Hand-over note: neck grippers for rotary bottle rinsers

The customer hires out complete bottling lines. Its rinsers need new neck grippers. Each gripper takes an empty bottle from a star wheel, turns it upside down over a nozzle and hands it back upright. Crews change weekly, work roughly and hose everything down.

**Numbers**
- 400 a year, works cost up to €320, mass up to 1.3 kg.
- Up to 150 mm long, 90 mm wide with the jaws open, and 165 mm high.
- Necks 35 to 38 mm, gripped with 41 to 45 N a jaw. Bottles up to 0.6 kg, centre of gravity up to 120 mm beyond the grip. A wet bottle must hold at 1.5 times its weight.
- Water 5 to 60 °C. No paint or plating; nothing may hold a pool while rinsing.
- No power at the gripper. A stopped machine must not drop bottles.
- Parts rubbing on the machine change in place with one hex key, within five minutes each.

**What the machine fixes** (rinsing position, measured from the turning axis)
- Shaft ends 10 h8, 64.5 mm over the tips, in a bracket 32.7 mm wide inside.
- A 16 mm nozzle rises between them once the bottle is inverted.
- Neck held between 40 and 80 mm up. The star wheels place a 35 mm neck 1.0 mm to the cam side of the axis, and a 38 mm neck 0.7 mm to the other side.
- A fixed cam meets a 35.5 mm roller, 94 mm back and 19 mm up, and pushes it 11.4 mm toward the jaws with at most 100 N.
- A fixed, twisted 12 mm rod turns the gripper through 180° with at most 40 N. While rinsing it passes about 77 mm back and 129 mm up.
- The customer's inserts for smaller necks latch by hand, in two 5 mm holes 44.6 mm apart.

We are a small stainless machining and welding shop, with one TIG welder two days a week and €2,000 for tooling.

---

## What the bottle and the machine ask

Lengths run from the pivot line (x = 0) toward the roller, heights from the underside. The turning axis is at x = -29, z = 7.5.

- **Hanging wet:** the bottle weighs 5.9 N, so 1.5 times is 8.8 N.
- **Half-way through the turn:** at 1.5 times the weight, 8.8 N × 120 mm = 1.06 N m tries to tip the neck out.
- **Turning:** the gripper (11.3 N, taken at 80 mm) and the bottle (5.9 N at 195 mm) need about 2 N m. The rod gives 40 N × 129 mm = 5.2 N m.
- **Opening:** the cam has 100 N at most, and it works well below the jaws.

With no power at the gripper, a spring must close the jaws and the cam must open them. There are no cables or hoses.

## Two levels of jaw, one moving force

| Question | Chosen | Rejected | Why it loses |
|---|---|---|---|
| Grip height | Two 5 mm plates a jaw, 28 mm pitch | One 5 mm plate | Tipping needs a couple of 38 N over 28 mm, but 212 N over 5 mm |
| Jaw body | Plates on a sleeve | Solid jaw | Filling the 23 mm gap over about 3,000 mm² adds 0.5 kg and breaks the 1.3 kg limit |
| Jaw making | Laser-cut plate | Investment casting | Its tools exceed €2,000, and bores and neck faces still need milling |
| Second jaw | Pin and forked arm | Gear sectors | Two toothed parts cost more, and the arm slides only 0.7 mm on its pin |
| Spring | Crosswise behind the pivots | Lengthwise behind the roller | Only about 15 mm of length is left there |
| | | One spring outside each jaw | 76 mm open plus two 18 mm springs is 112 mm, over 90 |

The pivots stand 47 mm apart. The driving jaw has long tails that carry the roller. Its coupling pin starts 4 mm behind the pivot line and ends 3.5 mm in front after 18°, so the driven jaw turns 18.1°.

## Closing force against cam force

The closing spring has 2.2 mm wire, 18 mm outside diameter and 9 active coils, for 5.8 N/mm. It pushes 29 mm behind the driving pivot. It is wound 1 mm short and stands on 1 mm of setting rings. Fitting 0 to 2 mm of them takes up 5.8 N of scatter either way, which would otherwise shift each jaw by 3 N.

- **Closed, empty:** 13.1 mm × 5.8 = 76 N, or 2.2 N m. The cam needs 76 × 29 / 23.5 = 94 N.
- **Open 18°:** 128 N. The roller's lever has grown to 42.4 mm, so the cam needs 86 N.
- **35 mm neck:** 2.33 N m shared by two jaws at 28 mm gives 42 N each.
- **38 mm neck:** 2.67 N m at 29.7 mm gives 45 N each.

The closed stop is the coupling pin's 5 mm nose in a round R3.2 seat in the base. It carries 94 N over 3.7 mm, about 275 MPa of contact pressure; the matching seat spreads the load. At 20° the spring cup meets the floor of its cap, before the coils close up.

## Neck faces that let go

Each gripping face is an R17 arc running out in two flanks, so every neck rests on two lines a plate. At 42 N a jaw, wet friction of 0.11 holds 2 × 42 / cos 42° × 0.11 = 12 N. The tips open to 42 mm for a 38 mm neck. The rear horn is set back, so that it passes the neck as the jaw swings.

## Frame, turning and rod

The base is a clevis and an upright. The clevis gap is 18.5 mm, which leaves the nozzle 1.25 mm a side. Two hollow posts and a 5 mm top plate close the frame; an M5 × 60 screw through each post draws it together. The anchor post hangs from the top plate and takes the spring's reaction.

The rod passes behind the top plate, which ends at x = 35. A stem leaning back 30° reaches it without a longer plate. At the root of its journal the stem sees 40 N × 48 mm / 57 mm³ = 34 MPa. A fork with a 12.4 mm slot swivels on it and follows the twist.

The worst trunnion carries about 110 N, or 13 MPa at its seat.

## Bearings that live in rinse water

Acetal runs on stainless without grease and is cheap to replace. The jaws turn on flanged acetal bushes with 0.2 mm of play, because pressing in and hot water both close the bore. The cam sits far below the jaws, so the driving jaw's lower bush takes about 190 N for 100 N at the roller. With its share of the spring, that is 200 N / (10 × 10.25) = 2.0 MPa.

The roller axle bends at the lower plate with 100 N × 23 mm / 47.5 mm³ = 48 MPa.

## Pieces, materials and processes

| Pieces | Material | Process and what it asks |
|---|---|---|
| Base | 304 | Milled from 50 mm square bar; cheeks reamed in line |
| Jaw plates, two alike a jaw | 304 | Laser; neck faces and holes milled |
| Coupling arm, top plate | 304 | Laser, milled |
| Sleeves, anchor post, stem, arm spacer | 304 | Turned |
| Spring cap | 304 | Turned; groove milled |
| Trunnions, pivot posts, axle, pins, guide rod | 316 | Turned, mostly in one chucking |
| Coupling roller | Phosphor bronze | Turned |
| Bushes, cam roller, fork, spring cup | Acetal | Turned; no mould |
| Thrust washers | Acetal | Laser from sheet |
| Setting rings | 304 | Laser from 0.1, 0.2 and 0.5 mm sheet |
| Stem flange | 304 | Milled |
| Closing and lock springs | 304 family, hard-drawn 302 wire | Coiled |

The driving plates are welded to sleeve and axle, then reamed, because welding pulls the holes. The driven plates are pressed on their sleeve and welded only at the tie pin, which saves welder time. The steel pieces that we make stay bare, and the machined ones are passivated.

Bought: M5 × 60, M4 × 8 and M5 × 8 screws, and M5 washers.

## Assembly and service

1. Press and weld the trunnions into the base.
2. Build each jaw with its spring-loaded lock pin shut in between the plates. The pins stand 4.2 mm out below and latch the inserts.
3. Set the driving jaw and its post, then slide the driven jaw's fork over the coupling roller and drop in the second post.
4. Choose the setting rings for the closing spring on a gauge, build the spring cartridge with them and slide it in, held 8 mm short by a slotted shim.
5. Lower the top plate with anchor post, stem and fork, and tighten the post screws.
6. Push the jaws open and draw out the shim. Until then the frame carries no spring load.
7. Add the thrust washers at mounting.

Roller and fork each come off with one M5 screw and a 3 mm key, and the closing spring stays in place. The guide rod must be out of the fork's slot first, because it blocks the key. A bush change needs the shim again.

## Check against the brief

| Target | Verdict |
|---|---|
| 150 × 90 × 165 mm | Met: 135 long, 78 wide at the open stop, 150 high |
| 1.3 kg | Met by estimate: 1.15 kg |
| 41 to 45 N a jaw | To be tested: 42 and 45 N calculated, so near the limits that the spring's scatter can pass them. The spring is therefore set on a gauge, at its lengths for both neck sizes, with the rings under it; 0.1 mm adds 0.3 N a jaw |
| Wet hold, 8.8 N | Met by calculation: 12 N |
| Hold during the turn | To be tested with the tallest bottle at 1.5 times its weight. Before friction, the couple of 38 N wedges the jaws open with about 2.4 N m against the spring's 2.33 N m, so only friction is left to hold them. If the neck tips, the two levels of plates must stand further apart, for which the 40 to 80 mm of neck leave room |
| Cam up to 100 N | To be tested: 86 to 94 N before friction. At 0.15 the driving bushes add 280 N × 5 mm × 0.15 / 23.5 mm = 9 N, which passes the limit unless the cam's ramp helps. The customer must give its slope; if that is too little, the pivots must move apart |
| Rod up to 40 N | Met by estimate: 2 of 5.2 N m |
| Star-wheel positions | To be tested: estimated clearance 0.6 mm (35 neck), 0.45 mm (38 neck) |
| Shaft ends, nozzle, neck height, roller, rod, inserts | Met: 64.5 mm over the tips, 32.5 mm over the washers in 32.7; 1.25 mm a side; 42 to 75 mm up; 35.5 mm, 94 back and 19 up; 12.4 mm slot on the 12 mm rod's path; 4.55 mm pins, 44.6 apart |
| Held without power | Spring-closed: met for a hanging bottle; a stop half-way through the turn is to be tested |
| 5 to 60 °C | To be tested; plays allow for swelling |
| No coating, no pools | No paint or plating: met on our pieces; the M5 × 60 and M4 × 8 screws are drawn blackened, and must be ordered plain. No pools: met. The fork's screw recess faces up while rinsing and would hold water 9 mm deep on the side to which the stem leans, behind a tine. So a 2.5 mm hole square to the slot, cut 0.2 mm into the recess's floor, drains it at its lowest point, with another opposite, since the fork can go on either way round. The two 1 mm deep screw pockets in the stem flange face up too, and are milled open to its edge. Only a drop stays, in the socket of the fork's screw. The spring cap drains through a 2.5 mm hole |
| Five-minute change, one key | One key: met for the roller; for the fork only where the guide rod has a gap or comes away, which the customer must confirm; missed for trunnions and thrust washers, which need the gripper out of its bracket. The trunnions must screw into the cheeks, with a socket for the same hex key in their outer ends, and draw out through the bracket's bushes, which frees the washers too; thread and locking are to be worked out, and the customer must confirm open bushes and room beside the bracket. Time to be tested |
| €320 | Not costed; laser plates, repeated profiles and no moulds serve it. Before release it must be, with fixtures and gauge set against the €2,000, and the welds of 8 grippers a week against the welder's two days |

Weak spots still open: the narrow clearance at hand-over, where the tolerances of jaws and star wheels must be added up; a driven-sleeve press fit that can be as light as 0.003 mm, so its seat must be turned larger; and press seats and setting rings that remain crevices, flushed but not sealed, which the customer must judge for hygiene.

For the customer: the model that follows still has welded trunnions. We won't release it for manufacture until that is put right.

design.py (build123d, millimetres) builds the pieces and their assembly, and ends with product, the parts list, where each made piece names the folder of its shop programs. Its other words: bodies: what moves as one, the first standing still; joins: how the copies of a body hold; joints: a tree, each at 0 in the pose drawn; holds_by: the pair that keeps a setting, or hand, or load; stops: copies that meet at the end of a range; loops: pins that close a linkage; followers: pushed along until they touch; springs: their two ends; order: each copy with the way it comes from, and how far; show: about six seconds of the product at work; stands: false if it is held, hung or bolted down; mounted: what a wall, door or bench holds; along: threaded on before the wire is fixed; hosted: borne by the machine named in part_of; part_of: the larger machine; carries: the load of its use; yearly: how many are made in a year; spec: the ratings, loads, sizes and flows of such a product; drives: what moves each axis; tools: tool points with their payload; tolerances: datums, sizes and fits that matter, by piece.

FILE: design.py
"""Cam-operated neck gripper for a rotary bottle rinser, closed and in its inverted (rinsing) pose.

The host's cam pushes the roller 11.4 toward the jaws (10.4 and the play) with 85 to 95 N and opens them; the gripper travels
toward +y, so that the cam's ramp helps. The spring cartridge closes them on necks of 35 to 38 with 41 to 45 N a jaw.
The star wheels hand a 35 neck over at x = -28 and a 38 neck at x = -29.7; there the opening jaws let go without pushing it.
The host's guide rod runs through the fork and turns the gripper over on its trunnions. It has no motor, sensor, board or cable.
All welds are TIG, and are passivated afterwards. All threads are set with food-grade thread lock.
x = 0 on the pivot posts, z = 0 under the clevis.
"""
from math import atan2, cos, degrees, hypot, radians, sin, tan

from build123d import *


# ---- Fits, all taken on the shaft
PRESS, PRESS_POM = 0.03, 0.07  # steel in steel, acetal in steel
RUN, SLIP, END_PLAY = 0.05, 0.03, 0.3
RUN_POM = 0.2  # pressing a bush in takes up to 0.12 of it, hot water 0.03
RUN_WET = 0.15  # in roller and fork, which are free to grow
END_PLAY_WET = 0.7  # of roller and fork, which grow longer in hot water; the roller's also takes up the jaw plate's scatter in thickness
LEAD = 0.3  # lead-in chamfers

# ---- Base
UPRIGHT_L, UPRIGHT_W, UPRIGHT_Z, BASE_H = 16.5, 67, 18, 47
CLEVIS_X, CLEVIS_W, CLEVIS_H = -37.5, 31.5, 20
GAP_X, GAP_W = -12.5, 18.5  # room for the host's nozzle
STEP_X, STEP_H = -4, 2
CHANNEL_W, CHANNEL_H = 9, 14.5  # it runs through to the back
RELIEF_W, RELIEF_H = 15, 5  # under the coupling pin
STOP_R, RELIEF_CORNER = 3.2, 4  # the relief ends in a round seat, which is the closed stop
HINGE_X, HINGE_Z = -29, 7.5
TRUNNION_D, TRUNNION_L = 10, 16.5  # h8, running in the 10 mm bushes of the host's bracket
HINGE_BORE, HINGE_SEAT_L = 9, 5.5  # pressed in up to the shoulder, and welded in the recess that is left inside the cheek
THRUST_D, THRUST_H = 12.5, 0.5  # shims between the cheeks and the host's bracket, which centre the gripper on the nozzle
INVERSION = 180  # from upright to upside down

# ---- Levels
PLATE, TIER_GAP, COLLAR_H, POST_HEAD_H = 5, 23, 2.5, 0.7
LOWER_Z = BASE_H + COLLAR_H
GAP_Z = LOWER_Z + PLATE
MID_Z = GAP_Z + TIER_GAP / 2
UPPER_Z = GAP_Z + TIER_GAP
JAW_TOP = UPPER_Z + PLATE
TOP_Z = JAW_TOP + COLLAR_H + END_PLAY + POST_HEAD_H
FLANGE_Z = TOP_Z + PLATE

# ---- Jaw pivots
PIVOT_Y = 23.5
POST_D, POST_HEAD_D, POST_BORE, POST_FOOT_D, POST_SEAT = 10, 12, 5.2, 9.5, 8
REGISTER_H, REGISTER_PLAY = 1, 0.1  # the posts' heads locate the top plate
POST_SCREW_L, POST_CBORE_D = 60, 9  # ISO 4762 M5 from below, through the whole top plate
POST_SCREW_Z = FLANGE_Z - POST_SCREW_L
SLEEVE_D, SLEEVE_SEAT_D, BEAD = 15, 14, 2
SLEEVE_PROUD = 0.25  # the bushes seat on the sleeve, so the plates' thickness leaves the end play alone
BUSH_D, BUSH_L = 12, 8
M4, M4_CLEAR, M5, M5_CLEAR = 4, 4.5, 5, 5.5

# ---- Jaws. Outlines are corners (x, y, radius), drawn for the jaw on +y.
CAM_OPENING, OPENING = 18, 20  # the cam parts the tips to 42, and has 1.5 of lift to spare before the stop
NECK_X, NECK_Y, NECK_R = -27.3, -2.7, 19  # where the largest neck lies in the jaw
# The neck arc runs out in two flanks, on which every neck lies. The rear one ends 3.5 further back than a full arc would, and so passes the neck as the jaw opens
ARC_R, FRONT_FLANK, REAR_FLANK, TIP_Y, HORN_Y = 17, 137, 53, 6.2, 5.1
GRIP_X = -29.7  # the axis of a 38 neck
HUB_R, HUB_BLEND, TIP_R = 10, 4, 1.5
LOCK_X, LOCK_Y = -29.2, 22.3
COUPLE_X, COUPLE_D, COUPLE_OUT = 4, 6, 5.5
TIE_X, TIE_Y, TIE_D = 1.5, 10.3, 5
SPRING_X, CUP_PIN_Y, ANCHOR_Y = 29, 26.5, -28.5
AXLE_X = 65
FINGER = [(-53, 8.7, TIP_R), (-45.5, 26, 21), (-19.5, 29, 30), (-6, 28.2, 0)]
TAIL = [(4, 30.2, 0), (57.5, 35, 28), (75.5, -7, 6.9), (60.6, -7, 6.9), (47, 22.2, 7), (11, 18, 5)]
LUG = [(9.5, -4.9, 5), (0.4, -4.9, 5), (-3.5, HORN_Y, TIP_R)]  # its end passes the heel at 0.5
HEEL = [(9.9, 24.7, 0), (11.5, 10, 3), (4, 6.3, 8)]

# ---- Coupling
ARM_R, ARM_W, ARM_L, ARM_CORNER = 9.7, 17, 28, 2.5
ARM_SHIFT = -0.5
ARM_REACH = hypot(COUPLE_X, PIVOT_Y)
ARM_ANGLE = degrees(atan2(PIVOT_Y, COUPLE_X))
ARM_SLOT, ARM_SLOT_BACK, ARM_MOUTH = 8.5, 1, 0.5  # the forked end
ARM_BEVEL_L, ARM_BEVEL_W = 12, 2.6  # the front tine, which only opens the empty jaw, tapers to pass the neck
SPACER_D, SPACER_BORE, SPACER_L = 7.5, 5.2, (TIER_GAP - PLATE) / 2
TIE_SEAT_D = 5.5  # the arm is pressed onto a step of the tie pin, down to its collar
COUPLE_HEAD_D, COUPLE_HEAD_H, NOSE_D, NOSE_L = 8, 1.5, 5, 5  # under the lower plate; the nose meets the closed stop
STOP_X = COUPLE_X + NOSE_D / 2
RELIEF_TIP = STOP_X + STOP_R * (2 ** 0.5 - 1)
RELIEF = [(-UPRIGHT_L, RELIEF_W / 2, 0), (RELIEF_TIP - RELIEF_W / 2, RELIEF_W / 2, RELIEF_CORNER), (RELIEF_TIP, 0, STOP_R),
          (RELIEF_TIP - RELIEF_W / 2, -RELIEF_W / 2, RELIEF_CORNER), (-UPRIGHT_L, -RELIEF_W / 2, 0)]

LOCK_D, LOCK_OUT, LOCK_GUIDE_D = 4.8, 4.2, 5.7
LOCK_PLAY = 0.25  # the two holes of a welded jaw are in line to 0.2
LOCK_LIFT = LOCK_OUT + 0.6  # the tip goes right into the plate
SPOOL_D, SPOOL_RIM, SPOOL_H = 9.6, 2.5, 9.5
LOCK_SPRING = dict(wire=0.5, outer=7, active_coils=5, free_length=21.5, fitted_length=TIER_GAP - SPOOL_H)

# ---- Top plate and anchor post
NOTCH_W, NOTCH_X = 13.5, 7.4
TOP_FRONT, TOP_BACK = -UPRIGHT_L / 2, 35
TOP_OUTLINE = [(TOP_FRONT, 35, 8), (TOP_BACK, 19, 3), (TOP_BACK, -34.8, 6), (TOP_FRONT, -30.8, 8),
               (TOP_FRONT, -NOTCH_W / 2, 4), (NOTCH_X, -NOTCH_W / 2, 2), (NOTCH_X, NOTCH_W / 2, 2), (TOP_FRONT, NOTCH_W / 2, 4)]
SPARE_X, SPARE_Y, SPARE_D, SPARE_SINK = 6.3, 12.5, 5.5, 7
ANCHOR_D, ANCHOR_L, ANCHOR_HEAD_D, ANCHOR_HEAD_H = 7.4, 30.3, 9.5, 2.4
HEX_AF, HEX_H = 10, 4.5  # welded to the plate's underside
ANCHOR_STUD_D, ANCHOR_STUD = 6, 14

# ---- Spring cartridge
CAP_D, CAP_FACE_D, CAP_TAPER = 29.4, 24, 4.5
CAP_Y = ANCHOR_Y - 0.7
CAP_L, CAP_FLOOR = 36, 10  # its mouth clears the open tails
RIB_FIRST, RIB_PITCH, RIB_COUNT, RIB_R, RIB_DEPTH = 10.5, 4.5, 6, 1, 0.7
RIBS = [RIB_FIRST + k * RIB_PITCH for k in range(RIB_COUNT)]
RING_Z, RING_DEPTH = 6.2, 0.15
CAP_GROOVE_D = 7.5
DRAIN_D, DRAIN_Z = 2.5, RIB_FIRST + RIB_PITCH / 2  # underneath, at the cap's floor
CUP_Y, CUP_D, CUP_RIM_D, CUP_RIM_L, CUP_CHAMFER = 32.2, 22, 22.6, 3, 0.8
CUP_PLAY, CUP_BORE, CUP_FLOOR = 0.3, 18.6, 12
CUP_SLOT, CUP_WEB, CUP_HOLE_D, CUP_HOLE_L, CUP_SINK_D = 8.2, 8.5, 7, 8, 7.8
CUP_PIN_D, CUP_PIN_L, CUP_PIN_SEAT_D, CUP_PIN_SEAT_L = 8, 7, 6, 3.3
ROD_D, ROD_BORE, ROD_HEAD_D, ROD_HEAD_H, ROD_THREAD = 5, 5.3, 6.6, 3, 5.4
ROD_SLOT_W, ROD_SLOT_H, M4_RELIEF_D, M4_RELIEF_L, M4_MOUTH_D = 1, 1.2, 3, 1.2, 4.3
OPEN_X = SPRING_X * cos(radians(OPENING)) + (CUP_PIN_Y - PIVOT_Y) * sin(radians(OPENING))
OPEN_Y = PIVOT_Y - SPRING_X * sin(radians(OPENING)) + (CUP_PIN_Y - PIVOT_Y) * cos(radians(OPENING))
STROKE = CUP_PIN_Y - ANCHOR_Y - hypot(OPEN_X - SPRING_X, OPEN_Y - ANCHOR_Y)
SEAT_Y = CAP_Y + CAP_FLOOR
CUP_L = round(CUP_Y - SEAT_Y - STROKE, 2)  # the cup's rim on the cap's floor is the open stop
ROD_SPARE = 1  # its head is clear of the cup in the closed gripper
ROD_L = CUP_Y - CUP_HOLE_L + ROD_SPARE - SEAT_Y
# The rod's head comes out of the squeezed cup. For fitting, a slotted shim 8 wide, the keeper, is slipped under it and locks the cartridge short
KEEPER = 1
LOCKED_SHORT = CUP_HOLE_L - ROD_SPARE + KEEPER
# Setting rings under the spring, 0 to 2 in all, take up its scatter. They are drawn as one of middling thickness, and pass inside the cup
SETTING_D, SETTING_H = CUP_BORE - 1, 1
SPRING_Y = SEAT_Y + SETTING_H
# 5.8 N/mm: 76 N and 345 MPa closed, 128 N and 585 MPa on the cam, where it is 5 from solid
MAIN_SPRING = dict(wire=2.2, outer=18, active_coils=9, free_length=51.5, fitted_length=round(CUP_Y - CUP_FLOOR - SPRING_Y, 1))

# ---- Cam roller
AXLE_D, AXLE_SEAT_D, AXLE_SEAT_L, AXLE_STUD_D, AXLE_STUD_OUT = 10, 8, 3.5, 6.4, 8.5
ROLLER_D, ROLLER_EDGE_D, ROLLER_H, ROLLER_Z = 35.5, 33.3, 15.7, 18.7
ROLLER_HUB_D, ROLLER_TOP_D, ROLLER_TAPER, ROLLER_BLEND, ROLLER_GAP = 20.6, 16, 3.2, 1, 0.3
ROLLER_CBORE_D, ROLLER_CBORE_H = 12, 4.3  # the roller runs on the axle itself, between the lower plate and a sunk washer
END_SCREW_L, END_THREAD, WASHER_H = 8, 9, 1

# ---- Stem and fork
FLANGE_L, FLANGE_W, FLANGE_CORNER, FLANGE_X = 21, 40, 1.8, 24.6
FLANGE_HOLE_Y, FLANGE_HOLE_D, FLANGE_HOLE_H = 13.75, 6.8, 1
FLANGE_SCREW_L, FLANGE_HEAD_D, FLANGE_SUNK = 8, 8.96, 1  # ISO 10642 M4 from below
FLANGE_SINK_D = FLANGE_HEAD_D + 2 * FLANGE_SUNK
LIP_L, LIP_W, LIP_H, LIP_SHIFT = 16, 14, 0.7, 0.3  # weld lip round the stem
LEAN, STEM_D, STEM_SHOULDER = 30, 11.5, 4.9
PLUG_WELD = 2  # fills the flange's hole under the stem, and is dressed flush
JOURNAL_D, JOURNAL_L = 8.5, 24
FORK_D, FORK_L, FORK_NECK_D, FORK_NECK_L, FORK_CONE = 24.5, 50.2, 14.7, 17.6, 6.6
FORK_SLOT, FORK_SLOT_H = 12.4, 19  # for the host's 12 mm guide rod
FORK_CBORE_D, FORK_SEAT_L = 12, JOURNAL_L - END_PLAY_WET
FORK_DRAIN_Z = FORK_SEAT_L + DRAIN_D / 2 - 0.2  # just into the floor of the screw's recess

UP = (Align.CENTER, Align.CENTER, Align.MIN)
DOWN = (Align.CENTER, Align.CENTER, Align.MAX)


def outline(corners):
    """A face from corners (x, y, radius)."""
    with BuildSketch(mode=Mode.PRIVATE) as sketch:
        with BuildLine():
            Polyline([c[:2] for c in corners], close=True)
        make_face()
        for x, y, radius in corners:
            if radius:
                fillet(corner(sketch, x, y), radius)
    face = sketch.face()
    return face if face.normal_at().Z > 0 else -face


def corner(sketch, x, y):
    return sketch.vertices().sort_by_distance((x, y, 0))[0]


def stepped(*steps, start=0):
    """Half section of a turned piece, from z = start upward: (diameter, length), or (diameter, length, end diameter) for a cone."""
    points, z = [(0, start)], start
    for d, length, *end in steps:
        points += [p for p in [(d / 2, z)] if p != points[-1]]
        z += length
        points.append(((end[0] if end else d) / 2, z))
    return Plane.XZ * outline([(r, h, 0) for r, h in points + [(0, z)]])


def rims(part, *circles):
    """The round edges (diameter, z) of a piece."""
    return [e for e in part.edges().filter_by(GeomType.CIRCLE) for d, z in circles
            if abs(e.radius - d / 2) < 1e-3 and abs(e.arc_center.Z - z) < 1e-3 and abs(e.normal().Z) > 0.999]


def tube(outside, bore, length):
    with BuildPart() as part:
        Cylinder(outside / 2, length, align=UP)
        Hole(bore / 2)
        chamfer(rims(part, (bore, 0), (bore, length)), LEAD)
    return part.part


def make_base():
    with BuildPart() as part:
        with Locations((0, 0, UPRIGHT_Z)):
            Box(UPRIGHT_L, UPRIGHT_W, BASE_H - UPRIGHT_Z, align=UP)
        with BuildSketch(Plane.XZ):
            Polygon((CLEVIS_X, 0), (STEP_X, 0), (STEP_X, STEP_H), (UPRIGHT_L / 2, STEP_H), (UPRIGHT_L / 2, CLEVIS_H), (CLEVIS_X, CLEVIS_H), align=None)
        extrude(amount=CLEVIS_W / 2, both=True)
        with Locations(((CLEVIS_X + GAP_X) / 2, 0, 0)):
            Box(GAP_X - CLEVIS_X, GAP_W, CLEVIS_H, align=UP, mode=Mode.SUBTRACT)
        Box(-2 * GAP_X, CHANNEL_W, CHANNEL_H, align=UP, mode=Mode.SUBTRACT)
        extrude(Pos(0, 0, BASE_H) * outline(RELIEF), -RELIEF_H, mode=Mode.SUBTRACT)
        with Locations((0, PIVOT_Y, BASE_H), (0, -PIVOT_Y, BASE_H)):
            CounterBoreHole(M5_CLEAR / 2, POST_FOOT_D / 2, POST_SEAT)
        with Locations((0, PIVOT_Y, POST_SCREW_Z), (0, -PIVOT_Y, POST_SCREW_Z)):
            Cylinder(POST_CBORE_D / 2, POST_SCREW_Z - UPRIGHT_Z, align=DOWN, mode=Mode.SUBTRACT)
        with Locations(Location((HINGE_X, 0, HINGE_Z), (90, 0, 0))):
            Cylinder(HINGE_BORE / 2, CLEVIS_W, mode=Mode.SUBTRACT)
        chamfer(rims(part, (POST_FOOT_D, BASE_H)), LEAD)
    return part.part


def make_trunnion():
    """From the cheek's outer face."""
    seat, journal = HINGE_BORE + PRESS, TRUNNION_D - 0.01
    with BuildPart() as part:
        revolve(stepped((seat, HINGE_SEAT_L), (journal, TRUNNION_L), start=-HINGE_SEAT_L), Axis.Z)
        chamfer(rims(part, (seat, -HINGE_SEAT_L), (journal, TRUNNION_L)), LEAD)
    return part.part


def make_thrust_washer():
    with BuildPart() as part:
        Cylinder(THRUST_D / 2, THRUST_H, align=UP)
        Hole((TRUNNION_D + RUN_POM) / 2)
    return part.part


def make_pivot_post():
    foot, journal, head, length = POST_FOOT_D - SLIP, POST_D - RUN_POM, POST_HEAD_D - REGISTER_PLAY, TOP_Z - BASE_H
    with BuildPart() as part:
        revolve(stepped((foot, POST_SEAT), (foot, 1, journal), (journal, length - 1 - POST_HEAD_H), (head, POST_HEAD_H + REGISTER_H), start=-POST_SEAT), Axis.Z)
        Hole(POST_BORE / 2)
        chamfer(rims(part, (foot, -POST_SEAT), (POST_BORE, -POST_SEAT), (head, length + REGISTER_H)), LEAD)
    return part.part


def make_pivot_bush():
    """The flange lies below z = 0."""
    seat, flange = BUSH_D + PRESS_POM, COLLAR_H - SLEEVE_PROUD
    with BuildPart() as part:
        revolve(stepped((SLEEVE_D, flange), (seat, BUSH_L), start=-flange), Axis.Z)
        Hole(POST_D / 2)
        chamfer(rims(part, (seat, BUSH_L), (POST_D, BUSH_L), (POST_D, -flange)), LEAD)
    return part.part


def neck_corners(stock):
    """The gripping face from the horn to the tip. stock: left on it for milling."""
    reach = (NECK_R - stock) / cos(radians(FRONT_FLANK - REAR_FLANK) / 2)
    apex = Vector(NECK_X, NECK_Y) + Vector(reach, 0).rotate(Axis.Z, (FRONT_FLANK + REAR_FLANK) / 2)
    horn, tip = [(apex.X + (apex.Y - y) * tan(radians(flank)), y, TIP_R) for flank, y in ((REAR_FLANK, HORN_Y), (FRONT_FLANK, TIP_Y))]
    return [horn, (apex.X, apex.Y, ARC_R - stock), tip]


def jaw_sketch(back, blends, stock=0):
    """Finger, hub and neck arc, which both jaws share, with the corners behind the hub."""
    with BuildSketch(mode=Mode.PRIVATE) as sketch:
        add(outline(FINGER + back + neck_corners(stock)))
        with Locations((0, PIVOT_Y)):
            Circle(HUB_R)
        for side in blends:
            fillet(corner(sketch, side * HUB_R, FINGER[-1][1]), HUB_BLEND)
    return sketch.sketch


DRIVING_HOLES = [(0, PIVOT_Y, SLEEVE_SEAT_D), (LOCK_X, LOCK_Y, LOCK_D), (COUPLE_X, 0, COUPLE_D),
                 (SPRING_X, CUP_PIN_Y, CUP_PIN_SEAT_D), (AXLE_X, 0, AXLE_SEAT_D)]
DRIVEN_HOLES = [(0, -PIVOT_Y, SLEEVE_SEAT_D), (LOCK_X, -LOCK_Y, LOCK_D), (TIE_X, -TIE_Y, TIE_D)]


def make_driving_jaw_plate():
    sketch = jaw_sketch(TAIL + LUG, (-1, 1))
    with BuildPart() as part:
        extrude(sketch, PLATE, dir=(0, 0, 1))
        for x, y, d in DRIVING_HOLES:
            with Locations((x, y)):
                Hole(d / 2)
    return part.part


def make_driven_jaw_plate():
    sketch = mirror(jaw_sketch(HEEL, (-1,)), Plane.XZ)
    with BuildPart() as part:
        extrude(sketch, PLATE, dir=(0, 0, 1))
        for x, y, d in DRIVEN_HOLES:
            with Locations((x, y)):
                Hole(d / 2)
    return part.part


def sleeve(seat, *middle):
    end = PLATE + SLEEVE_PROUD
    with BuildPart() as part:
        revolve(stepped((seat, end), *middle, (seat, end), start=-end), Axis.Z)
        Hole(BUSH_D / 2)
        chamfer(rims(part, (seat, -end), (seat, TIER_GAP + end)), LEAD)
        chamfer(rims(part, (BUSH_D, -end), (BUSH_D, TIER_GAP + end)), 0.2)
    return part.part


def make_driving_sleeve():
    """The plates slip on up to two collars, which are fused into them all round and give the weld fillets."""
    foot, land = SLEEVE_D + 2 * BEAD - 0.4, 0.2
    return sleeve(SLEEVE_SEAT_D - SLIP, (foot, land), (foot, BEAD - land, SLEEVE_D), (SLEEVE_D, TIER_GAP - 2 * BEAD), (SLEEVE_D, BEAD - land, foot), (foot, land))


def make_driven_sleeve():
    return sleeve(SLEEVE_SEAT_D + PRESS, (SLEEVE_D - RUN, TIER_GAP))


ARM_TIE = Vector(TIE_X, PIVOT_Y - TIE_Y).rotate(Axis.Z, -ARM_ANGLE)
ARM_HOLES = [(0, 0, SLEEVE_D), (ARM_TIE.X, ARM_TIE.Y, TIE_SEAT_D)]


def arm_sketch(stock=0):
    """Along x from the driven pivot; its fork straddles the coupling roller."""
    with BuildSketch(mode=Mode.PRIVATE) as sketch:
        Circle(ARM_R)
        front, back = ARM_SHIFT + ARM_W / 2, ARM_SHIFT - ARM_W / 2
        add(outline([(0, back, 0), (ARM_L, back, ARM_CORNER), (ARM_L, front - ARM_BEVEL_W, LEAD), (ARM_L - ARM_BEVEL_L, front, HUB_BLEND), (0, front, 0)]))
        fillet([corner(sketch, ARM_R / 2, side * ARM_W / 2) for side in (-1, 1)], HUB_BLEND)
        with Locations((ARM_L, 0)):
            SlotCenterToCenter(2 * (ARM_L - ARM_REACH + ARM_SLOT_BACK), ARM_SLOT - 2 * stock, mode=Mode.SUBTRACT)
        chamfer([corner(sketch, ARM_L, side * ARM_SLOT / 2) for side in (-1, 1)], ARM_MOUTH + stock)
    return sketch.sketch


def make_coupling_arm():
    sketch = arm_sketch()
    with BuildPart() as part:
        extrude(sketch, PLATE)
        for x, y, d in ARM_HOLES:
            with Locations((x, y)):
                Hole(d / 2)
    return part.part


def make_arm_spacer():
    """It ends short of the upper plate, which seats on the sleeve's shoulder however thick the arm's plate comes."""
    return tube(SPACER_D, SPACER_BORE, SPACER_L - END_PLAY)


def make_tie_pin():
    """From the lower plate's upper face. Both ends slip into the plates, and are welded flush."""
    end, seat, cone = TIE_D - SLIP, TIE_SEAT_D + PRESS, 0.7
    with BuildPart() as part:
        revolve(stepped((end, PLATE), (SPACER_D, SPACER_L), (seat, PLATE - cone), (seat, cone, end), (end, SPACER_L + PLATE), start=-PLATE), Axis.Z)
        chamfer(rims(part, (end, -PLATE), (end, TIER_GAP + PLATE)), LEAD)
    return part.part


def make_coupling_pin():
    """From the lower plate's underside. Only the length behind the head is pressed; the rest slips through the plates and carries the roller."""
    seat, journal, top, cone = COUPLE_D + PRESS, COUPLE_D - RUN, JAW_TOP + COUPLE_OUT - LOWER_Z, 0.5
    with BuildPart() as part:
        revolve(stepped((NOSE_D, NOSE_L), (COUPLE_HEAD_D, COUPLE_HEAD_H), (seat, PLATE - cone), (seat, cone, journal), (journal, top - PLATE),
                        start=-COUPLE_HEAD_H - NOSE_L), Axis.Z)
        chamfer(rims(part, (NOSE_D, -COUPLE_HEAD_H - NOSE_L), (journal, top)), LEAD)
    return part.part


def make_coupling_roller():
    return tube(ARM_SLOT - 2 * RUN, COUPLE_D, TIER_GAP - END_PLAY)


def make_lock_pin():
    pin, guide = LOCK_D - LOCK_PLAY, TIER_GAP - SPOOL_H - LOCK_LIFT
    with BuildPart() as part:
        revolve(stepped((pin, PLATE + LOCK_OUT), (SPOOL_D, SPOOL_RIM), (pin, SPOOL_H - 2 * SPOOL_RIM), (SPOOL_D, SPOOL_RIM),
                        (LOCK_GUIDE_D, guide), (pin, LOCK_LIFT + PLATE), start=-PLATE - LOCK_OUT), Axis.Z)
        fillet(rims(part, (pin, -PLATE - LOCK_OUT)), 0.8)
        chamfer(rims(part, (pin, TIER_GAP + PLATE)), LEAD)
    return part.part


def coil(spring):
    with BuildPart() as part:
        Cylinder(spring["outer"] / 2, spring["fitted_length"], align=UP)
        Hole(spring["outer"] / 2 - spring["wire"])
    return part.part


def make_lock_spring():
    return coil(LOCK_SPRING)


def make_closing_spring():
    return coil(MAIN_SPRING)


def make_setting_ring():
    """Lies on the cap's floor under the closing spring, centred by the guide rod."""
    with BuildPart() as part:
        Cylinder(SETTING_D / 2, SETTING_H, align=UP)
        Hole(ROD_BORE / 2)
    return part.part


PIVOTS = [(0, PIVOT_Y), (0, -PIVOT_Y)]
SPARE_HOLES = [(SPARE_X, SPARE_Y), (SPARE_X, -SPARE_Y)]
FLANGE_SCREWS = [(FLANGE_X, FLANGE_HOLE_Y), (FLANGE_X, -FLANGE_HOLE_Y)]


def make_top_plate():
    with BuildPart() as part:
        extrude(outline(TOP_OUTLINE), PLATE)
        with Locations((SPRING_X, ANCHOR_Y)):
            Hole(ANCHOR_STUD_D / 2)
        with Locations(*[(x, y, PLATE) for x, y in SPARE_HOLES]):
            CounterSinkHole(SPARE_D / 2, SPARE_SINK / 2, counter_sink_angle=90)
        with Locations(*[Location((x, y, 0), (180, 0, 0)) for x, y in PIVOTS]):
            CounterBoreHole(M5 / 2, POST_HEAD_D / 2, REGISTER_H)
        with Locations(*[Location((x, y, 0), (180, 0, 0)) for x, y in FLANGE_SCREWS]):
            CounterSinkHole(M4_CLEAR / 2, FLANGE_SINK_D / 2, counter_sink_angle=90)
    return part.part


def make_anchor_post():
    foot, stud = -HEX_H - ANCHOR_L - ANCHOR_HEAD_H, ANCHOR_STUD_D - SLIP
    with BuildPart() as part:
        revolve(stepped((ANCHOR_HEAD_D, ANCHOR_HEAD_H), (ANCHOR_D, ANCHOR_L + HEX_H), (stud, ANCHOR_STUD), start=foot), Axis.Z)
        with BuildSketch():
            RegularPolygon(HEX_AF / 2, 6, major_radius=False)
        extrude(amount=-HEX_H)
        chamfer(rims(part, (stud, ANCHOR_STUD)), LEAD)
    return part.part


def make_spring_cap():
    """Along z from the face that lies against the anchor post."""
    with BuildPart() as part:
        revolve(stepped((CAP_FACE_D, CAP_TAPER, CAP_D), (CAP_D, CAP_L - CAP_TAPER)), Axis.Z)
        with Locations(*[(0, 0, z) for z in RIBS]):
            Torus(CAP_D / 2 - RIB_DEPTH + RIB_R, RIB_R, mode=Mode.SUBTRACT)
        with Locations((0, 0, RING_Z)):
            Torus(CAP_D / 2 - RING_DEPTH + RIB_R, RIB_R, mode=Mode.SUBTRACT)
        with Locations((0, 0, CAP_L)):
            CounterBoreHole(M4 / 2, CUP_D / 2, CAP_L - CAP_FLOOR)
        with Locations((0, 0, CAP_FLOOR)):
            Cylinder(M4_MOUTH_D / 2, M4_RELIEF_L, align=DOWN, mode=Mode.SUBTRACT)
        chamfer(rims(part, (CUP_D, CAP_L), (CAP_D, CAP_L)), 0.5)
        with BuildSketch(Plane.XZ):
            SlotOverall(2 * (ANCHOR_Y - CAP_Y) + ANCHOR_D, CAP_GROOVE_D, rotation=90)
        extrude(amount=CAP_D, both=True, mode=Mode.SUBTRACT)
        with Locations(Location((0, 0, DRAIN_Z), (-90, 0, 0))):
            Cylinder(DRAIN_D / 2, CAP_D, align=UP, mode=Mode.SUBTRACT)
    return part.part


def make_spring_cup():
    """Along z, with its outer face at 0 and its mouth below."""
    skirt = CUP_D - CUP_PLAY
    with BuildPart() as part:
        revolve(stepped((skirt, CUP_L - CUP_RIM_L), (CUP_RIM_D, CUP_RIM_L), start=-CUP_L), Axis.Z)
        CounterBoreHole(ROD_BORE / 2, CUP_HOLE_D / 2, CUP_HOLE_L)
        with Locations((0, 0, -CUP_FLOOR)):
            Cylinder(CUP_BORE / 2, CUP_L - CUP_FLOOR, align=DOWN, mode=Mode.SUBTRACT)
        chamfer(rims(part, (CUP_RIM_D, 0)), CUP_CHAMFER)
        chamfer(rims(part, (CUP_HOLE_D, 0)), (CUP_SINK_D - CUP_HOLE_D) / 2)
        chamfer(rims(part, (skirt, -CUP_L), (CUP_BORE, -CUP_L)), LEAD)
        with BuildSketch(Plane.XZ.offset(CUP_WEB / 2), Plane.XZ.offset(-CUP_WEB / 2 - CUP_D)):
            SlotOverall(2 * (CUP_Y - CUP_PIN_Y) + CUP_PIN_D, CUP_SLOT, rotation=90)
        extrude(amount=CUP_D, mode=Mode.SUBTRACT)
    return part.part


def make_guide_rod():
    """Keeps the cartridge together when it is out of the gripper."""
    with BuildPart() as part:
        revolve(stepped((M4, ROD_THREAD - M4_RELIEF_L), (M4_RELIEF_D, M4_RELIEF_L), (ROD_D, ROD_L), (ROD_HEAD_D, ROD_HEAD_H), start=-ROD_THREAD), Axis.Z)
        chamfer(rims(part, (M4, -ROD_THREAD)), 0.5)
        with Locations((0, 0, ROD_L + ROD_HEAD_H)):
            Box(2 * ROD_HEAD_D, ROD_SLOT_W, ROD_SLOT_H, align=DOWN, mode=Mode.SUBTRACT)
    return part.part


def make_cup_pin():
    seat = CUP_PIN_SEAT_D + PRESS
    with BuildPart() as part:
        revolve(stepped((CUP_PIN_D, CUP_PIN_L), (seat, CUP_PIN_SEAT_L), start=-CUP_PIN_L), Axis.Z)
        chamfer(rims(part, (seat, CUP_PIN_SEAT_L), (CUP_PIN_D, -CUP_PIN_L)), LEAD)
    return part.part


WASHER_Z = ROLLER_Z + ROLLER_CBORE_H + ROLLER_GAP - END_PLAY_WET
AXLE_END = WASHER_Z - GAP_Z
AXLE_TOP = TIER_GAP + PLATE + AXLE_STUD_OUT


def make_roller_axle():
    """From the lower plate's upper face. A short cone leads from the roller's journal up to that plate's seat."""
    journal, seat, cone = AXLE_SEAT_D - RUN_WET, AXLE_SEAT_D + PRESS, 1
    with BuildPart() as part:
        revolve(stepped((journal, -AXLE_END - PLATE), (journal, cone, seat), (seat, PLATE - cone), (AXLE_D, TIER_GAP), (seat, AXLE_SEAT_L),
                        (AXLE_STUD_D, AXLE_TOP - TIER_GAP - AXLE_SEAT_L), start=AXLE_END), Axis.Z)
        with Locations((0, 0, AXLE_END)):
            Cylinder(M5 / 2, END_THREAD, align=UP, mode=Mode.SUBTRACT)
        chamfer(rims(part, (journal, AXLE_END), (seat, TIER_GAP + AXLE_SEAT_L), (AXLE_STUD_D, AXLE_TOP)), LEAD)
    return part.part


ROLLER_L = LOWER_Z - ROLLER_GAP - ROLLER_Z


def make_roller():
    with BuildPart() as part:
        with BuildSketch(Plane.XZ):
            with BuildLine():
                ThreePointArc((ROLLER_EDGE_D / 2, 0), (ROLLER_D / 2, ROLLER_H / 2), (ROLLER_EDGE_D / 2, ROLLER_H))
                Polyline((ROLLER_EDGE_D / 2, ROLLER_H), (ROLLER_HUB_D / 2, ROLLER_H), (ROLLER_HUB_D / 2, ROLLER_L - ROLLER_TAPER),
                         (ROLLER_TOP_D / 2, ROLLER_L), (0, ROLLER_L), (0, 0), (ROLLER_EDGE_D / 2, 0))
            make_face()
        revolve(axis=Axis.Z)
        fillet(rims(part, (ROLLER_HUB_D, ROLLER_H)), ROLLER_BLEND)
        with Locations(Rot(180, 0, 0)):
            CounterBoreHole(AXLE_SEAT_D / 2, ROLLER_CBORE_D / 2, ROLLER_CBORE_H)
        chamfer(rims(part, (AXLE_SEAT_D, ROLLER_L)), 0.5)
    return part.part


STEM_HOLE_D = STEM_D + 0.1


def make_stem_flange():
    with BuildPart() as part:
        with BuildSketch() as sketch:
            Rectangle(FLANGE_L, FLANGE_W)
            chamfer(sketch.vertices(), FLANGE_CORNER)
        extrude(amount=PLATE)
        with BuildSketch(Plane.XY.offset(PLATE)):
            with Locations((LIP_SHIFT, 0)):
                SlotOverall(LIP_L, LIP_W)
        extrude(amount=LIP_H, taper=45)
        with Locations((0, FLANGE_HOLE_Y, PLATE), (0, -FLANGE_HOLE_Y, PLATE)):
            Hole(M4 / 2)
        with BuildSketch(Plane.XY.offset(PLATE)):  # the screws' pockets run out at the edge, and so hold no water
            with Locations((0, FLANGE_W / 2), (0, -FLANGE_W / 2)):
                SlotOverall(FLANGE_W - 2 * FLANGE_HOLE_Y + FLANGE_HOLE_D, FLANGE_HOLE_D, rotation=90)
        extrude(amount=-FLANGE_HOLE_H, mode=Mode.SUBTRACT)
        with Locations(Location((0, 0, PLATE), (0, LEAN, 0))):
            Cylinder(STEM_HOLE_D / 2, FLANGE_W, mode=Mode.SUBTRACT)
    return part.part


STEM_FOOT = (PLUG_WELD - PLATE) / cos(radians(LEAN))
STEM_TOP = STEM_SHOULDER + JOURNAL_L


def make_stem():
    """Along z, from where its axis leaves the flange."""
    journal = JOURNAL_D - RUN_WET
    with BuildPart() as part:
        revolve(stepped((STEM_D, STEM_SHOULDER + STEM_D), (journal, JOURNAL_L), start=-STEM_D), Axis.Z)
        split(bisect_by=Plane((0, 0, STEM_FOOT), z_dir=Vector(0, 0, 1).rotate(Axis.Y, -LEAN)))
        with Locations((0, 0, STEM_TOP)):
            Hole(M5 / 2, END_THREAD)
        chamfer(rims(part, (journal, STEM_TOP)), LEAD)
    return part.part


def make_fork_head():
    """The wear part that slides on the host's guide rod. It swivels on the stem's journal, and one screw frees it."""
    with BuildPart() as part:
        revolve(stepped((FORK_NECK_D, FORK_NECK_L), (FORK_NECK_D, FORK_CONE, FORK_D), (FORK_D, FORK_L - FORK_NECK_L - FORK_CONE)), Axis.Z)
        with Locations((0, 0, FORK_L)):
            CounterBoreHole(JOURNAL_D / 2, FORK_CBORE_D / 2, FORK_L - FORK_SEAT_L)
        chamfer(rims(part, (JOURNAL_D, 0)), LEAD)
        with BuildSketch(Plane.YZ):
            with Locations((0, FORK_L)):
                SlotOverall(2 * FORK_SLOT_H, FORK_SLOT, rotation=90)
        extrude(amount=FORK_D, both=True, mode=Mode.SUBTRACT)
        # Square to the slot: with the host's rod in it, one tine stands on the side to which the stem leans, where the water gathers
        with Locations(Location((0, 0, FORK_DRAIN_Z), (90, 0, 0))):
            Cylinder(DRAIN_D / 2, 2 * FORK_D, mode=Mode.SUBTRACT)
    return part.part


# ---- Standard parts, all stainless


def socket(across_flats, top, depth):
    """The hexagon socket of a screw, to be subtracted."""
    with BuildPart(mode=Mode.PRIVATE) as part:
        with BuildSketch(Plane.XY.offset(top)):
            RegularPolygon(across_flats / 2, 6, major_radius=False)
        extrude(amount=-depth)
    return part.part


def make_post_screw():
    with BuildPart() as part:
        revolve(stepped((3.8, 0.6, M5), (M5, POST_SCREW_L - 0.6), (8.5, 4.5), (8.5, 0.5, 7.7), start=-POST_SCREW_L), Axis.Z)
        add(socket(4, 5, 2.75), mode=Mode.SUBTRACT)
    return part.part


def make_flange_screw():
    head = (FLANGE_HEAD_D - M4) / 2
    with BuildPart() as part:
        revolve(stepped((3.2, 0.4, M4), (M4, FLANGE_SCREW_L - head - 0.4), (M4, head, FLANGE_HEAD_D), start=-FLANGE_SCREW_L), Axis.Z)
        add(socket(2.5, 0, 1.76), mode=Mode.SUBTRACT)
    return part.part


def make_end_screw():
    with BuildPart() as part:
        revolve(stepped((3.8, 0.6, M5), (M5, END_SCREW_L - 0.6), (9.5, 0.4), (9.5, 0.7, 8.6), (8.6, 1.65, 3.8), start=-END_SCREW_L), Axis.Z)
        add(socket(3, 2.75, 1.65), mode=Mode.SUBTRACT)
    return part.part


def make_washer():
    with BuildPart() as part:
        Cylinder(10 / 2, WASHER_H, align=UP)
        Hole(5.3 / 2)
    return part.part

FLIP = Rot(180, 0, 0)
ALONG_Y = Rot(-90, 0, 0)
CHEEKS = [Location((HINGE_X, side * CLEVIS_W / 2, HINGE_Z), (-90 * side, 0, 0)) for side in (1, -1)]
STEM = Location((FLANGE_X, 0, FLANGE_Z + PLATE), (0, LEAN, 0))

if __name__ == "__main__":
    trunnion, post, bush, post_screw = make_trunnion(), make_pivot_post(), make_pivot_bush(), make_post_screw()
    driving, driven, cup_pin = make_driving_jaw_plate(), make_driven_jaw_plate(), make_cup_pin()
    lock_pin, lock_spring, flange_screw = make_lock_pin(), make_lock_spring(), make_flange_screw()
    thrust_washer, washer, end_screw = make_thrust_washer(), make_washer(), make_end_screw()
    assembly = Compound(children=[
        make_base(),  # Base-1
        *[cheek * trunnion for cheek in CHEEKS],  # Trunnion
        *[cheek * thrust_washer for cheek in CHEEKS],  # Thrust washer
        *[Pos(x, y, BASE_H) * post for x, y in PIVOTS],  # Pivot post
        *[Pos(x, y, POST_SCREW_Z) * FLIP * post_screw for x, y in PIVOTS],  # Post screw
        *[place * bush for x, y in PIVOTS for place in (Pos(x, y, LOWER_Z - SLEEVE_PROUD), Pos(x, y, JAW_TOP + SLEEVE_PROUD) * FLIP)],  # Pivot bush
        *[Pos(0, 0, z) * driving for z in (LOWER_Z, UPPER_Z)],  # Driving jaw plate
        *[Pos(0, 0, z) * driven for z in (LOWER_Z, UPPER_Z)],  # Driven jaw plate
        Pos(0, PIVOT_Y, GAP_Z) * make_driving_sleeve(),  # Driving sleeve-1
        Pos(0, -PIVOT_Y, GAP_Z) * make_driven_sleeve(),  # Driven sleeve-1
        Location((0, -PIVOT_Y, GAP_Z + SPACER_L), (0, 0, ARM_ANGLE)) * make_coupling_arm(),  # Coupling arm-1
        Pos(TIE_X, -TIE_Y, UPPER_Z - SPACER_L) * make_arm_spacer(),  # Arm spacer-1
        Pos(TIE_X, -TIE_Y, GAP_Z) * make_tie_pin(),  # Tie pin-1
        Pos(COUPLE_X, 0, LOWER_Z) * make_coupling_pin(),  # Coupling pin-1
        Pos(COUPLE_X, 0, GAP_Z + END_PLAY / 2) * make_coupling_roller(),  # Coupling roller-1
        *[Pos(LOCK_X, side * LOCK_Y, GAP_Z) * lock_pin for side in (1, -1)],  # Lock pin
        *[Pos(LOCK_X, side * LOCK_Y, GAP_Z + SPOOL_H) * lock_spring for side in (1, -1)],  # Lock spring
        Pos(0, 0, TOP_Z) * make_top_plate(),  # Top plate-1
        Pos(SPRING_X, ANCHOR_Y, TOP_Z) * Rot(0, 0, 30) * make_anchor_post(),  # Anchor post-1
        Pos(SPRING_X, CAP_Y, MID_Z) * ALONG_Y * make_spring_cap(),  # Spring cap-1
        Pos(SPRING_X, CUP_Y, MID_Z) * ALONG_Y * make_spring_cup(),  # Spring cup-1
        Pos(SPRING_X, SEAT_Y, MID_Z) * ALONG_Y * make_setting_ring(),  # Setting ring-1
        Pos(SPRING_X, SPRING_Y, MID_Z) * ALONG_Y * make_closing_spring(),  # Closing spring-1
        Pos(SPRING_X, SEAT_Y, MID_Z) * ALONG_Y * make_guide_rod(),  # Guide rod-1
        *[place * cup_pin for place in (Pos(SPRING_X, CUP_PIN_Y, GAP_Z) * FLIP, Pos(SPRING_X, CUP_PIN_Y, UPPER_Z))],  # Cup pin
        Pos(AXLE_X, 0, GAP_Z) * make_roller_axle(),  # Roller axle-1
        Pos(AXLE_X, 0, ROLLER_Z) * make_roller(),  # Roller-1
        Pos(FLANGE_X, 0, FLANGE_Z) * make_stem_flange(),  # Stem flange-1
        *[Pos(x, y, TOP_Z + FLANGE_SUNK) * FLIP * flange_screw for x, y in FLANGE_SCREWS],  # Flange screw
        STEM * make_stem(),  # Stem-1
        STEM * Pos(0, 0, STEM_SHOULDER) * make_fork_head(),  # Fork head-1
        *[place * washer for place in (Pos(AXLE_X, 0, WASHER_Z) * FLIP, STEM * Pos(0, 0, STEM_TOP))],  # Washer
        *[place * Pos(0, 0, WASHER_H) * end_screw for place in (Pos(AXLE_X, 0, WASHER_Z) * FLIP, STEM * Pos(0, 0, STEM_TOP))],  # End screw
    ])

SS304, SS316, POM = "stainless steel 304", "stainless steel 316", "acetal (POM)"
X, Y, Z, BELOW, NEAR = [1, 0, 0], [0, 1, 0], [0, 0, 1], [0, 0, -1], [0, -1, 0]
ARM_WAY = [COUPLE_X / ARM_REACH, PIVOT_Y / ARM_REACH, 0]
STEM_WAY = [sin(radians(LEAN)), 0, cos(radians(LEAN))]
ON_KEEPER = {copy: [0, LOCKED_SHORT, 0] for copy in ("Spring cap-1", "Setting ring-1", "Guide rod-1")}


def made(name, material, finish, **more):
    return {name: {"folder": name.lower().replace(" ", "_"), "material": material, "finish": finish, **more}}


def thread(male, d, pitch, start, end):
    return {"male": male, "d": d, "pitch": pitch, "from": start, "to": end}


def put(copies, way=None, travel=None, **more):
    return {"put": copies.split(", "), **({"from": way, "travel": travel} if way else {}), **more}


product = {
    "name": "Bottle rinser jaw gripper",
    "part_of": "rotary bottle rinser",
    "yearly": 400,
    "stands": False,
    "mounted": ["Thrust washer-1", "Thrust washer-2"],
    "pieces": {
        **made("Base", SS304, "#8fb0a4 steel"),
        **made("Trunnion", SS316, "stainless steel"),
        **made("Thrust washer", POM, "#8fb0a4 plastic"),
        **made("Pivot post", SS316, "stainless steel"),
        **made("Pivot bush", POM, "#6f7d84 plastic"),
        **made("Driving jaw plate", SS304, "#9c2a35 steel"),
        **made("Driven jaw plate", SS304, "#9c2a35 steel"),
        **made("Driving sleeve", SS304, "#b08fa4 steel"),
        **made("Driven sleeve", SS304, "#b08fa4 steel"),
        **made("Coupling arm", SS304, "#c090a0 steel"),
        **made("Arm spacer", SS304, "#8c8020 steel"),
        **made("Tie pin", SS316, "stainless steel"),
        **made("Coupling pin", SS316, "#9a9a40 steel"),
        **made("Coupling roller", "phosphor bronze", "#8c8020 bronze"),
        **made("Lock pin", SS316, "#3c9be8 steel"),
        **made("Lock spring", SS304, "stainless steel"),
        **made("Top plate", SS304, "stainless steel"),
        **made("Anchor post", SS304, "#8a8560 steel"),
        **made("Spring cap", SS304, "stainless steel", threads=[thread(False, M4, 0.7, [0, 0, CAP_FLOOR - M4_RELIEF_L], [0, 0, CAP_FLOOR - ROD_THREAD])]),
        **made("Spring cup", POM, "black plastic"),
        **made("Setting ring", SS304, "stainless steel"),
        **made("Closing spring", SS304, "stainless steel"),
        **made("Guide rod", SS316, "stainless steel", threads=[thread(True, M4, 0.7, [0, 0, -M4_RELIEF_L], [0, 0, -ROD_THREAD])]),
        **made("Cup pin", SS316, "#8a8560 steel"),
        **made("Roller axle", SS316, "stainless steel"),
        **made("Roller", POM, "black plastic"),
        **made("Stem flange", SS304, "#8fb4dc steel"),
        **made("Stem", SS304, "stainless steel"),
        **made("Fork head", POM, "#a4b0b8 plastic"),  # not bright steel, which would gall on the host's guide rod
        "Post screw": {"bought": "ISO4762 M5x60", "material": SS316, "finish": "blackened steel"},
        "Flange screw": {"bought": "ISO10642 M4x8", "material": SS316, "finish": "blackened steel"},
        "End screw": {"bought": "ISO7380 M5x8", "material": SS316, "finish": "stainless steel"},
        "Washer": {"bought": "ISO7089 M5", "material": SS316, "finish": "stainless steel"},
    },
    "bodies": {
        "host": ["Thrust washer-1", "Thrust washer-2"],  # they lie against the rinser's bracket, whose own bushes carry the trunnions
        "frame": ["Base-1", "Trunnion-1", "Trunnion-2", "Pivot post-1", "Pivot post-2", "Post screw-1", "Post screw-2", "Top plate-1", "Anchor post-1",
                  "Stem flange-1", "Flange screw-1", "Flange screw-2", "Stem-1", "Washer-2", "End screw-2"],
        # The coupling roller spins freely on its pin
        "driving jaw": ["Driving jaw plate-1", "Driving jaw plate-2", "Driving sleeve-1", "Pivot bush-1", "Pivot bush-2", "Coupling pin-1", "Coupling roller-1",
                        "Cup pin-1", "Cup pin-2", "Roller axle-1", "Washer-1", "End screw-1", "Lock spring-1"],
        "driven jaw": ["Driven jaw plate-1", "Driven jaw plate-2", "Driven sleeve-1", "Pivot bush-3", "Pivot bush-4", "Coupling arm-1", "Arm spacer-1",
                       "Tie pin-1", "Lock spring-2"],
        "roller": ["Roller-1"],
        "cap": ["Spring cap-1", "Setting ring-1", "Guide rod-1"],
        "cup": ["Spring cup-1", "Closing spring-1"],
        "fork": ["Fork head-1"],
        "driving lock": ["Lock pin-1"],
        "driven lock": ["Lock pin-2"],
    },
    "joins": [
        *[[f"Trunnion-{k}", "Base-1", "weld"] for k in (1, 2)],
        *[[f"Driving jaw plate-{k}", other, "weld"] for k in (1, 2) for other in ("Driving sleeve-1", "Roller axle-1")],  # the axle at its shoulders, without filler
        *[[f"Driving jaw plate-{k}", f"Cup pin-{k}", "press"] for k in (1, 2)],
        ["Driving jaw plate-1", "Coupling pin-1", "press"],
        *[[f"Driven jaw plate-{k}", other, how] for k in (1, 2) for other, how in (("Driven sleeve-1", "press"), ("Tie pin-1", "weld"))],
        ["Coupling arm-1", "Tie pin-1", "press"],
        *[[f"Pivot bush-{k}", "Driving sleeve-1" if k < 3 else "Driven sleeve-1", "press"] for k in (1, 2, 3, 4)],
        ["Anchor post-1", "Top plate-1", "weld"],
        ["Stem-1", "Stem flange-1", "weld"],  # the plug weld underneath carries the load, the fused lip on top seals
    ],
    "joints": [
        {"name": "inversion", "type": "hinge", "on": "host", "moves": "frame", "at": [HINGE_X, 0, HINGE_Z], "axis": Y, "range": [0, INVERSION], "holds_by": "load",
         "hosted": True},
        {"name": "open", "type": "hinge", "on": "frame", "moves": "driving jaw", "at": [0, PIVOT_Y, MID_Z], "axis": BELOW, "range": [0, OPENING]},
        {"name": "follow", "type": "hinge", "on": "frame", "moves": "driven jaw", "at": [0, -PIVOT_Y, MID_Z], "axis": Z},
        {"name": "roller", "type": "hinge", "on": "driving jaw", "moves": "roller", "at": [AXLE_X, 0, (WASHER_Z + LOWER_Z) / 2], "axis": Z},
        {"name": "cap rock", "type": "hinge", "on": "frame", "moves": "cap", "at": [SPRING_X, ANCHOR_Y, MID_Z], "axis": Z},
        # It reaches the rod's head only when the cartridge is out of the gripper.
        {"name": "cup slide", "type": "slide", "on": "cap", "moves": "cup", "at": [SPRING_X, 0, MID_Z], "axis": NEAR, "range": [-ROD_SPARE, STROKE]},
        {"name": "fork swivel", "type": "hinge", "on": "frame", "moves": "fork", "at": list((STEM * Pos(0, 0, STEM_SHOULDER + JOURNAL_L / 2)).position), "axis": STEM_WAY},
        {"name": "driving lock", "type": "slide", "on": "driving jaw", "moves": "driving lock", "at": [LOCK_X, LOCK_Y, MID_Z], "axis": Z, "range": [0, LOCK_LIFT]},
        {"name": "driven lock", "type": "slide", "on": "driven jaw", "moves": "driven lock", "at": [LOCK_X, -LOCK_Y, MID_Z], "axis": Z, "range": [0, LOCK_LIFT]},
    ],
    "loops": [
        {"between": ["driven jaw", "driving jaw"], "type": "slot", "at": [COUPLE_X, 0, MID_Z], "axis": Z, "along": ARM_WAY},
        {"between": ["cup", "driving jaw"], "type": "slot", "at": [SPRING_X, CUP_PIN_Y, MID_Z], "axis": Z, "along": Y},
    ],
    "followers": [{"joint": "cup slide", "between": ["Spring cup-1", "Cup pin-1"], "toward": -1}],
    "stops": [
        {"joint": "open", "at": 0, "between": ["Coupling pin-1", "Base-1"]},
        {"joint": "cup slide", "at": -ROD_SPARE, "between": ["Spring cup-1", "Guide rod-1"]},
        {"joint": "cup slide", "at": STROKE, "between": ["Spring cup-1", "Spring cap-1"]},
        *[{"joint": f"{jaw.lower()} lock", "at": at, "between": [f"Lock pin-{k}", f"{jaw} jaw plate-{tier}"]}
          for k, jaw in ((1, "Driving"), (2, "Driven")) for tier, at in ((1, 0), (2, LOCK_LIFT))],
    ],
    "springs": [
        {"copy": "Closing spring-1", "from": ["cap", [SPRING_X, SPRING_Y, MID_Z]], "to": ["cup", [SPRING_X, CUP_Y - CUP_FLOOR, MID_Z]]},
        *[{"copy": f"Lock spring-{k}", "from": [f"{jaw} lock", [LOCK_X, y, GAP_Z + SPOOL_H]], "to": [f"{jaw} jaw", [LOCK_X, y, UPPER_Z]]}
          for k, jaw, y in ((1, "driving", LOCK_Y), (2, "driven", -LOCK_Y))],
    ],
    "tolerances": {  # the two seats that are pressed into the driven plates' H7 holes, and so tie the tiers together
        "Driven sleeve": {"features": [{"at": [(SLEEVE_SEAT_D + PRESS) / 2, 0, z], "size": "js7"} for z in (-PLATE / 2, TIER_GAP + PLATE / 2)]},
    },
    "drives": [],  # none: the host's cam and guide rod move it
    "tools": [{"on": "Driving jaw plate-2", "at": [GRIP_X, 0, UPPER_Z + PLATE / 2], "payload_kg": 0.6}],
    "order": [
        put("Base-1"), put("Trunnion-1", Y, 10), put("Trunnion-2", NEAR, 10),
        {"group": "upper tier", "steps": [put("Driving jaw plate-2"), put("Cup pin-2", BELOW, 8)]},
        {"group": "driving jaw", "steps": [
            put("Driving jaw plate-1"), put("Driving sleeve-1, Cup pin-1", Z, 8), put("Roller axle-1", Z, 35), put("Lock pin-1", Z, 12), put("Lock spring-1", Z, 22),
            put("@upper tier", Z, 25),  # the welded jaw is reamed for bushes and coupling pin, and passivated
            put("Coupling roller-1", NEAR, 15), put("Coupling pin-1", BELOW, 40), put("Pivot bush-1", BELOW, 12), put("Pivot bush-2", Z, 12),
            put("Roller-1", BELOW, 30), put("Washer-1", BELOW, 8), put("End screw-1", BELOW, 14)]},
        {"group": "driven jaw", "steps": [
            put("Driven jaw plate-1"), put("Driven sleeve-1, Tie pin-1", Z, 8), put("Coupling arm-1", Z, 22), put("Arm spacer-1", Z, 16),
            put("Lock pin-2", Z, 12), put("Lock spring-2", Z, 22), put("Driven jaw plate-2", Z, 8), put("Pivot bush-3", BELOW, 12), put("Pivot bush-4", Z, 12)]},
        put("@driving jaw", Z, 35), put("Pivot post-1", Z, 50), put("@driven jaw", [-v for v in ARM_WAY], 35), put("Pivot post-2", Z, 50),
        {"group": "cartridge", "steps": [put("Spring cap-1"), put("Setting ring-1", Y, 28), put("Closing spring-1", Y, 28), put("Spring cup-1", Y, 30), put("Guide rod-1", Y, 60)]},
        put("@cartridge", NEAR, 70),  # locked short on its keeper, so that nothing is loaded until the post screws are tight
        {"group": "follower", "steps": [put("Stem flange-1"), put("Stem-1", STEM_WAY, 15)]},
        {"group": "top", "steps": [
            put("Top plate-1"), put("Anchor post-1", BELOW, 18), put("@follower", Z, 10), put("Flange screw-1, Flange screw-2", BELOW, 12),
            put("Fork head-1", STEM_WAY, 28), put("Washer-2", STEM_WAY, 30), put("End screw-2", STEM_WAY, 38)]},
        put("@top", Z, 45, aside=ON_KEEPER),
        put("Post screw-1, Post screw-2", BELOW, 95, aside=ON_KEEPER),  # then the jaws are pushed open, and the keeper is drawn out
        put("Thrust washer-1", Y, 20), put("Thrust washer-2", NEAR, 20),
    ],
    "show": [
        {"move": {"inversion": INVERSION, "fork swivel": 90}, "seconds": 1.6},  # upright, at the star wheels
        {"move": {"open": CAM_OPENING, "roller": 360}, "seconds": 0.6},
        {"move": {"open": 5.5, "roller": 720}, "seconds": 0.6},  # closed on a 38 neck
        {"move": {"inversion": 0, "fork swivel": 0}, "seconds": 1.6},  # over the nozzle
        {"move": {"open": 0}, "seconds": 0.4},  # empty
        {"move": {"driving lock": LOCK_LIFT, "driven lock": LOCK_LIFT}, "seconds": 0.6},  # by hand, at a change of size
        {"move": {"driving lock": 0, "driven lock": 0}, "seconds": 0.6},
    ],
    "carries": [{"on": ["Driving jaw plate-2", "Driven jaw plate-2"], "newtons": 6}],  # one empty bottle
    "spec": {
        "grams": 1150,
        "use": "wet",
        "celsius": [5, 60],  # rinse water
        "loads": [{"on": "Fork head-1", "newtons": 40, "way": X}, {"on": "Roller-1", "newtons": 100, "way": [-1, 0, 0]}],  # guide rod, cam
    },
}
